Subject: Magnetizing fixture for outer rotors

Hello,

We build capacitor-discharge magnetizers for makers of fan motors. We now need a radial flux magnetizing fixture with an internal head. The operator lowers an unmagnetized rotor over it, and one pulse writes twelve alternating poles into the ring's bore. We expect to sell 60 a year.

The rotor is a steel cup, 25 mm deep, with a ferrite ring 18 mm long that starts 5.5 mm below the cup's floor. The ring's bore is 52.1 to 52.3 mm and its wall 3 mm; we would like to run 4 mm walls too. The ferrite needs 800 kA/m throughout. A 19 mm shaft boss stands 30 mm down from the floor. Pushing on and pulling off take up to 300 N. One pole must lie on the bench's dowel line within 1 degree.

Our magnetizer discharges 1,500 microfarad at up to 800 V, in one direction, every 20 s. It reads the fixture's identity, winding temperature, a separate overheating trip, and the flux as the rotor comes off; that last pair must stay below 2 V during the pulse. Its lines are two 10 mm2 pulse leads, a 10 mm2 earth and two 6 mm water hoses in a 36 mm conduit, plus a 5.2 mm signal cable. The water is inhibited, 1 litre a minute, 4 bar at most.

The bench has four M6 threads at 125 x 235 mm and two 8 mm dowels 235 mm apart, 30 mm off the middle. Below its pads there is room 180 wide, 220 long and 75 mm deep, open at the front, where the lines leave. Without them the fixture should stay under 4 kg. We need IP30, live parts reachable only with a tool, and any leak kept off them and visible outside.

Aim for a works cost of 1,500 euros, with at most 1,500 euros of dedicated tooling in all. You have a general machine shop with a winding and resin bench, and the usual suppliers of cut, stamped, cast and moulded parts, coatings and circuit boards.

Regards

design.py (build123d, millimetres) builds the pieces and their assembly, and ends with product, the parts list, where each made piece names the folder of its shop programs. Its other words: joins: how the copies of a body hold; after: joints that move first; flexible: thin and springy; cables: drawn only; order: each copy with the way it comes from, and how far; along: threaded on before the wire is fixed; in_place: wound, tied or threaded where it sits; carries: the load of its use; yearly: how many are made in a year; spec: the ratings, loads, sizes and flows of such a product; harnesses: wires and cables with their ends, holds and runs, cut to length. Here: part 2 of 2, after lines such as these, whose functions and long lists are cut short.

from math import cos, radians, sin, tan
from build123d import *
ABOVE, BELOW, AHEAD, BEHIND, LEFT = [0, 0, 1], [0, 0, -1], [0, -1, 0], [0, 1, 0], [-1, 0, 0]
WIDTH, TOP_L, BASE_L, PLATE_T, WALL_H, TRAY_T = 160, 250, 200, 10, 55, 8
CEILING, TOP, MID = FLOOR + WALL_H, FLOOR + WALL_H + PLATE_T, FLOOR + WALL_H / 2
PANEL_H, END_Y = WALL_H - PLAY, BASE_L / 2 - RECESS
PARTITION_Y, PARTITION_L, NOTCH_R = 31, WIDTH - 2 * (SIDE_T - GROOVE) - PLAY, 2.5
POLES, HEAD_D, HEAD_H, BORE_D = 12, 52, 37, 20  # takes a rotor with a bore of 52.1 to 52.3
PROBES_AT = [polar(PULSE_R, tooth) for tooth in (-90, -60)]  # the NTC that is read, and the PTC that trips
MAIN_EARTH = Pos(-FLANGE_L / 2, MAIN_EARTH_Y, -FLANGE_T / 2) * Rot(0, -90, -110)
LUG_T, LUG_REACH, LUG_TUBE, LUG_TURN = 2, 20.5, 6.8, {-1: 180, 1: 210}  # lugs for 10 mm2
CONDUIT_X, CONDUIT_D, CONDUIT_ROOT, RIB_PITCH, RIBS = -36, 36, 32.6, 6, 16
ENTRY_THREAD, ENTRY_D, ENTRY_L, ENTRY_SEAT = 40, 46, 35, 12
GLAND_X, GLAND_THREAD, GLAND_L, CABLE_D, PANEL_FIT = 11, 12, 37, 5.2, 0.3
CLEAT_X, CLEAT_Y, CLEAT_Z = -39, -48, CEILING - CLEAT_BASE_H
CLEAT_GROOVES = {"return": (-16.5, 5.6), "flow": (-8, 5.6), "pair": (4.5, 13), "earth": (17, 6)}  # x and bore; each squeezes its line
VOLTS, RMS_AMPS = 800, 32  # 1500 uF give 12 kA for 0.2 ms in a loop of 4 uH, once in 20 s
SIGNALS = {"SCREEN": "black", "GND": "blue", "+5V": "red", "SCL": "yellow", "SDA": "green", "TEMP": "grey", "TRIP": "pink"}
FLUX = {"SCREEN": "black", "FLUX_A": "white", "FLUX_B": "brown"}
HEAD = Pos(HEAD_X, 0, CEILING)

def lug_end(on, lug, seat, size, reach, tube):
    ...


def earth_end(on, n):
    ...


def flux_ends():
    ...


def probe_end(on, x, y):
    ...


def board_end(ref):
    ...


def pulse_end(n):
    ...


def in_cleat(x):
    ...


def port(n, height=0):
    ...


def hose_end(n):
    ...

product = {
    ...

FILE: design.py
    "harnesses": [  # supply lines and signal cable go on for 2 m to their plugs; they end open here
        # A tight braid holds the pulse leads against their repulsion from the lugs on; the cleat grips each line by itself.
        {"name": "Supply lines", "after": "Pulse lug-1",
         "ends": {"plus": pulse_end(1), "minus": pulse_end(2), "flow": hose_end(1), "return": hose_end(2),
                  "earth": lug_end("Head support-1", "Main earth lug-1", HEAD * MAIN_EARTH, "M6", LUG_REACH, LUG_TUBE),
                  "out": {"by": "open", "at": [CONDUIT_X, -END_Y - ENTRY_SEAT - RIBS * RIB_PITCH, CLEAT_Z], "out": BEHIND}},
         "holds": {**{f"{line} cleat": in_cleat(x) for line, (x, _) in CLEAT_GROOVES.items()},
                   "pair": {"at": [-29, -17, 35], "along": [-0.5, -0.85, 0.15]},
                   "fork": {"at": [CONDUIT_X, -END_Y - ENTRY_SEAT, CLEAT_Z], "along": AHEAD}},
         "runs": [["plus", 17, "pair"], ["minus", 28, "pair"], {"via": ["pair", 34, "pair cleat", 56, "fork"], "cover": "braid"},
                  ["earth", 45, "earth cleat", 59, "fork"],
                  ["flow", 195, [-14, 76, 65], [-47, PARTITION_Y, 65], "flow cleat", 58, "fork"],
                  ["return", 230, [-7, 83, 65], [-55, PARTITION_Y, 65], "return cleat", 61, "fork"],
                  {"via": ["fork", 96, "out"], "cover": "braid"}],
         "wires": [["PULSE+", "plus.1", "out.1", "10 mm2 silicone red 1000 V", RMS_AMPS],
                   ["PULSE-", "minus.1", "out.2", "10 mm2 silicone black 1000 V", RMS_AMPS],
                   ["PE", "earth.1", "out.3", "10 mm2 silicone green-yellow"]],
         "cables": [{"kind": "PU hose 6x4", "d": 6, "from": end, "to": "out"} for end in ("flow", "return")]},
        # The earth comes in at the support, where the winding would fail; two short links, good for a whole discharge, bond the plates.
        {"name": "Earth link", "after": "Earth screw-2",
         "ends": {"head": earth_end("Head support-1", 2), "base": earth_end("Bottom plate-1", 4)},
         "runs": [["head", 150, [30, 72, 30], "base"]],
         "wires": [["PE", "head.1", "base.1", "2.5 mm2 green-yellow"]]},
        {"name": "Head earth", "after": "Earth screw-3",
         "ends": {"top": earth_end("Top plate-1", 3), "head": earth_end("Head support-1", 1)},
         "runs": [["top", 38, "head"]],
         "wires": [["PE", "top.1", "head.1", "2.5 mm2 green-yellow"]]},
        {"name": "Flux leads", "after": "Board screw-1",  # wrapped and soldered on the pins, under shrink sleeves
         "ends": {**flux_ends(), "board": {"board": "Recognition board-1", "ref": "J2"}},
         "holds": {"twist": {"at": [21, -44, 49], "along": BELOW}},
         "runs": [["pin1", 16, "twist"], ["pin2", 16, "twist"], {"via": ["twist", 32, "board"], "cover": "twisted"}],
         "wires": [["COIL_A", "pin1.1", "board.1", "AWG26 PTFE white 1000 V", 0.01],
                   ["COIL_B", "pin2.1", "board.2", "AWG26 PTFE brown 1000 V", 0.01]]},
        {"name": "Thermistor leads", "after": "Board screw-1",
         "ends": {"probe": probe_end("Thermistor-1", *PROBES_AT[0]), "trip": probe_end("Trip thermistor-1", *PROBES_AT[1]),
                  "board": board_end("J3")},
         "holds": {"fork": {"at": [38, -46, 49], "along": [0.4, 0, -0.9]}},
         "runs": [["probe", 18, "fork"], ["trip", 17, "fork"], ["fork", 32, "board"]],
         "wires": [[net, lead, f"board.{n}", f"AWG26 PTFE {SIGNALS[net]} 1000 V", 0.01] for n, (net, lead) in enumerate(
             (("TEMP", "probe.1"), ("GND", "probe.2"), ("GND", "trip.1"), ("TRIP", "trip.2")), 1)]},
        # The flux pair is twisted in a screen of its own, and has its own plug.
        {"name": "Signal cable", "after": "@front",
         "ends": {"board": board_end("J1"), "flux": board_end("J4"),
                  "strip": {"by": "strip", "at": [GLAND_X, -END_Y + 14, MID], "along": AHEAD},
                  "out": {"by": "open", "at": [GLAND_X + 5, -190, 24], "out": [0, 0.9, 0.4]}},
         "holds": {"gland": {"by": "Cable gland-1", "at": [GLAND_X, -END_Y - 14, MID], "along": AHEAD}},
         "runs": [["board", 48, "strip"], {"via": ["flux", 30, "strip"], "cover": "twisted"}, ["strip", 28, "gland", 92, "out"]],
         "wires": [[net, f"{plug}.{n}", f"strip.{first + n}", f"0.08 mm2 {colour}", 0.01]
                   for plug, first, nets in (("board", 0, SIGNALS), ("flux", len(SIGNALS), FLUX))
                   for n, (net, colour) in enumerate(nets.items(), 1)],
         "cables": [{"kind": "8x0.08 screened cable with one screened pair and two drain wires, grey", "d": CABLE_D, "from": "strip", "to": "out",
                     "cores": [[net, str(n), str(n), colour, 0.01] for n, (net, colour) in enumerate([*SIGNALS.items(), *FLUX.items()], 1)]}]},
    ],
    "carries": [{"on": ["Head cap-1"], "newtons": 300}],
    "spec": {
        "volts": VOLTS, "watts": 24,  # the pulse's peak voltage and its mean power, not a steady supply
        "ip": 30, "size": [WIDTH, None, CEILING + HEAD_H],
        "mates": [["Head support-1", "G1/8 port", port(n), BEHIND] for n in (1, 2)],
        "loads": [{"on": "Head cap-1", "newtons": 300, "way": ABOVE}, {"in": "Head support-1", "bar": 4}],
        # The chiller's water is inhibited for aluminium and brass, and kept above the dew point.
        "flows": [{"of": "water", "bar": 4, "bore": 4, "in": port(1, 10), "out": port(2, 10)}],
    },
}
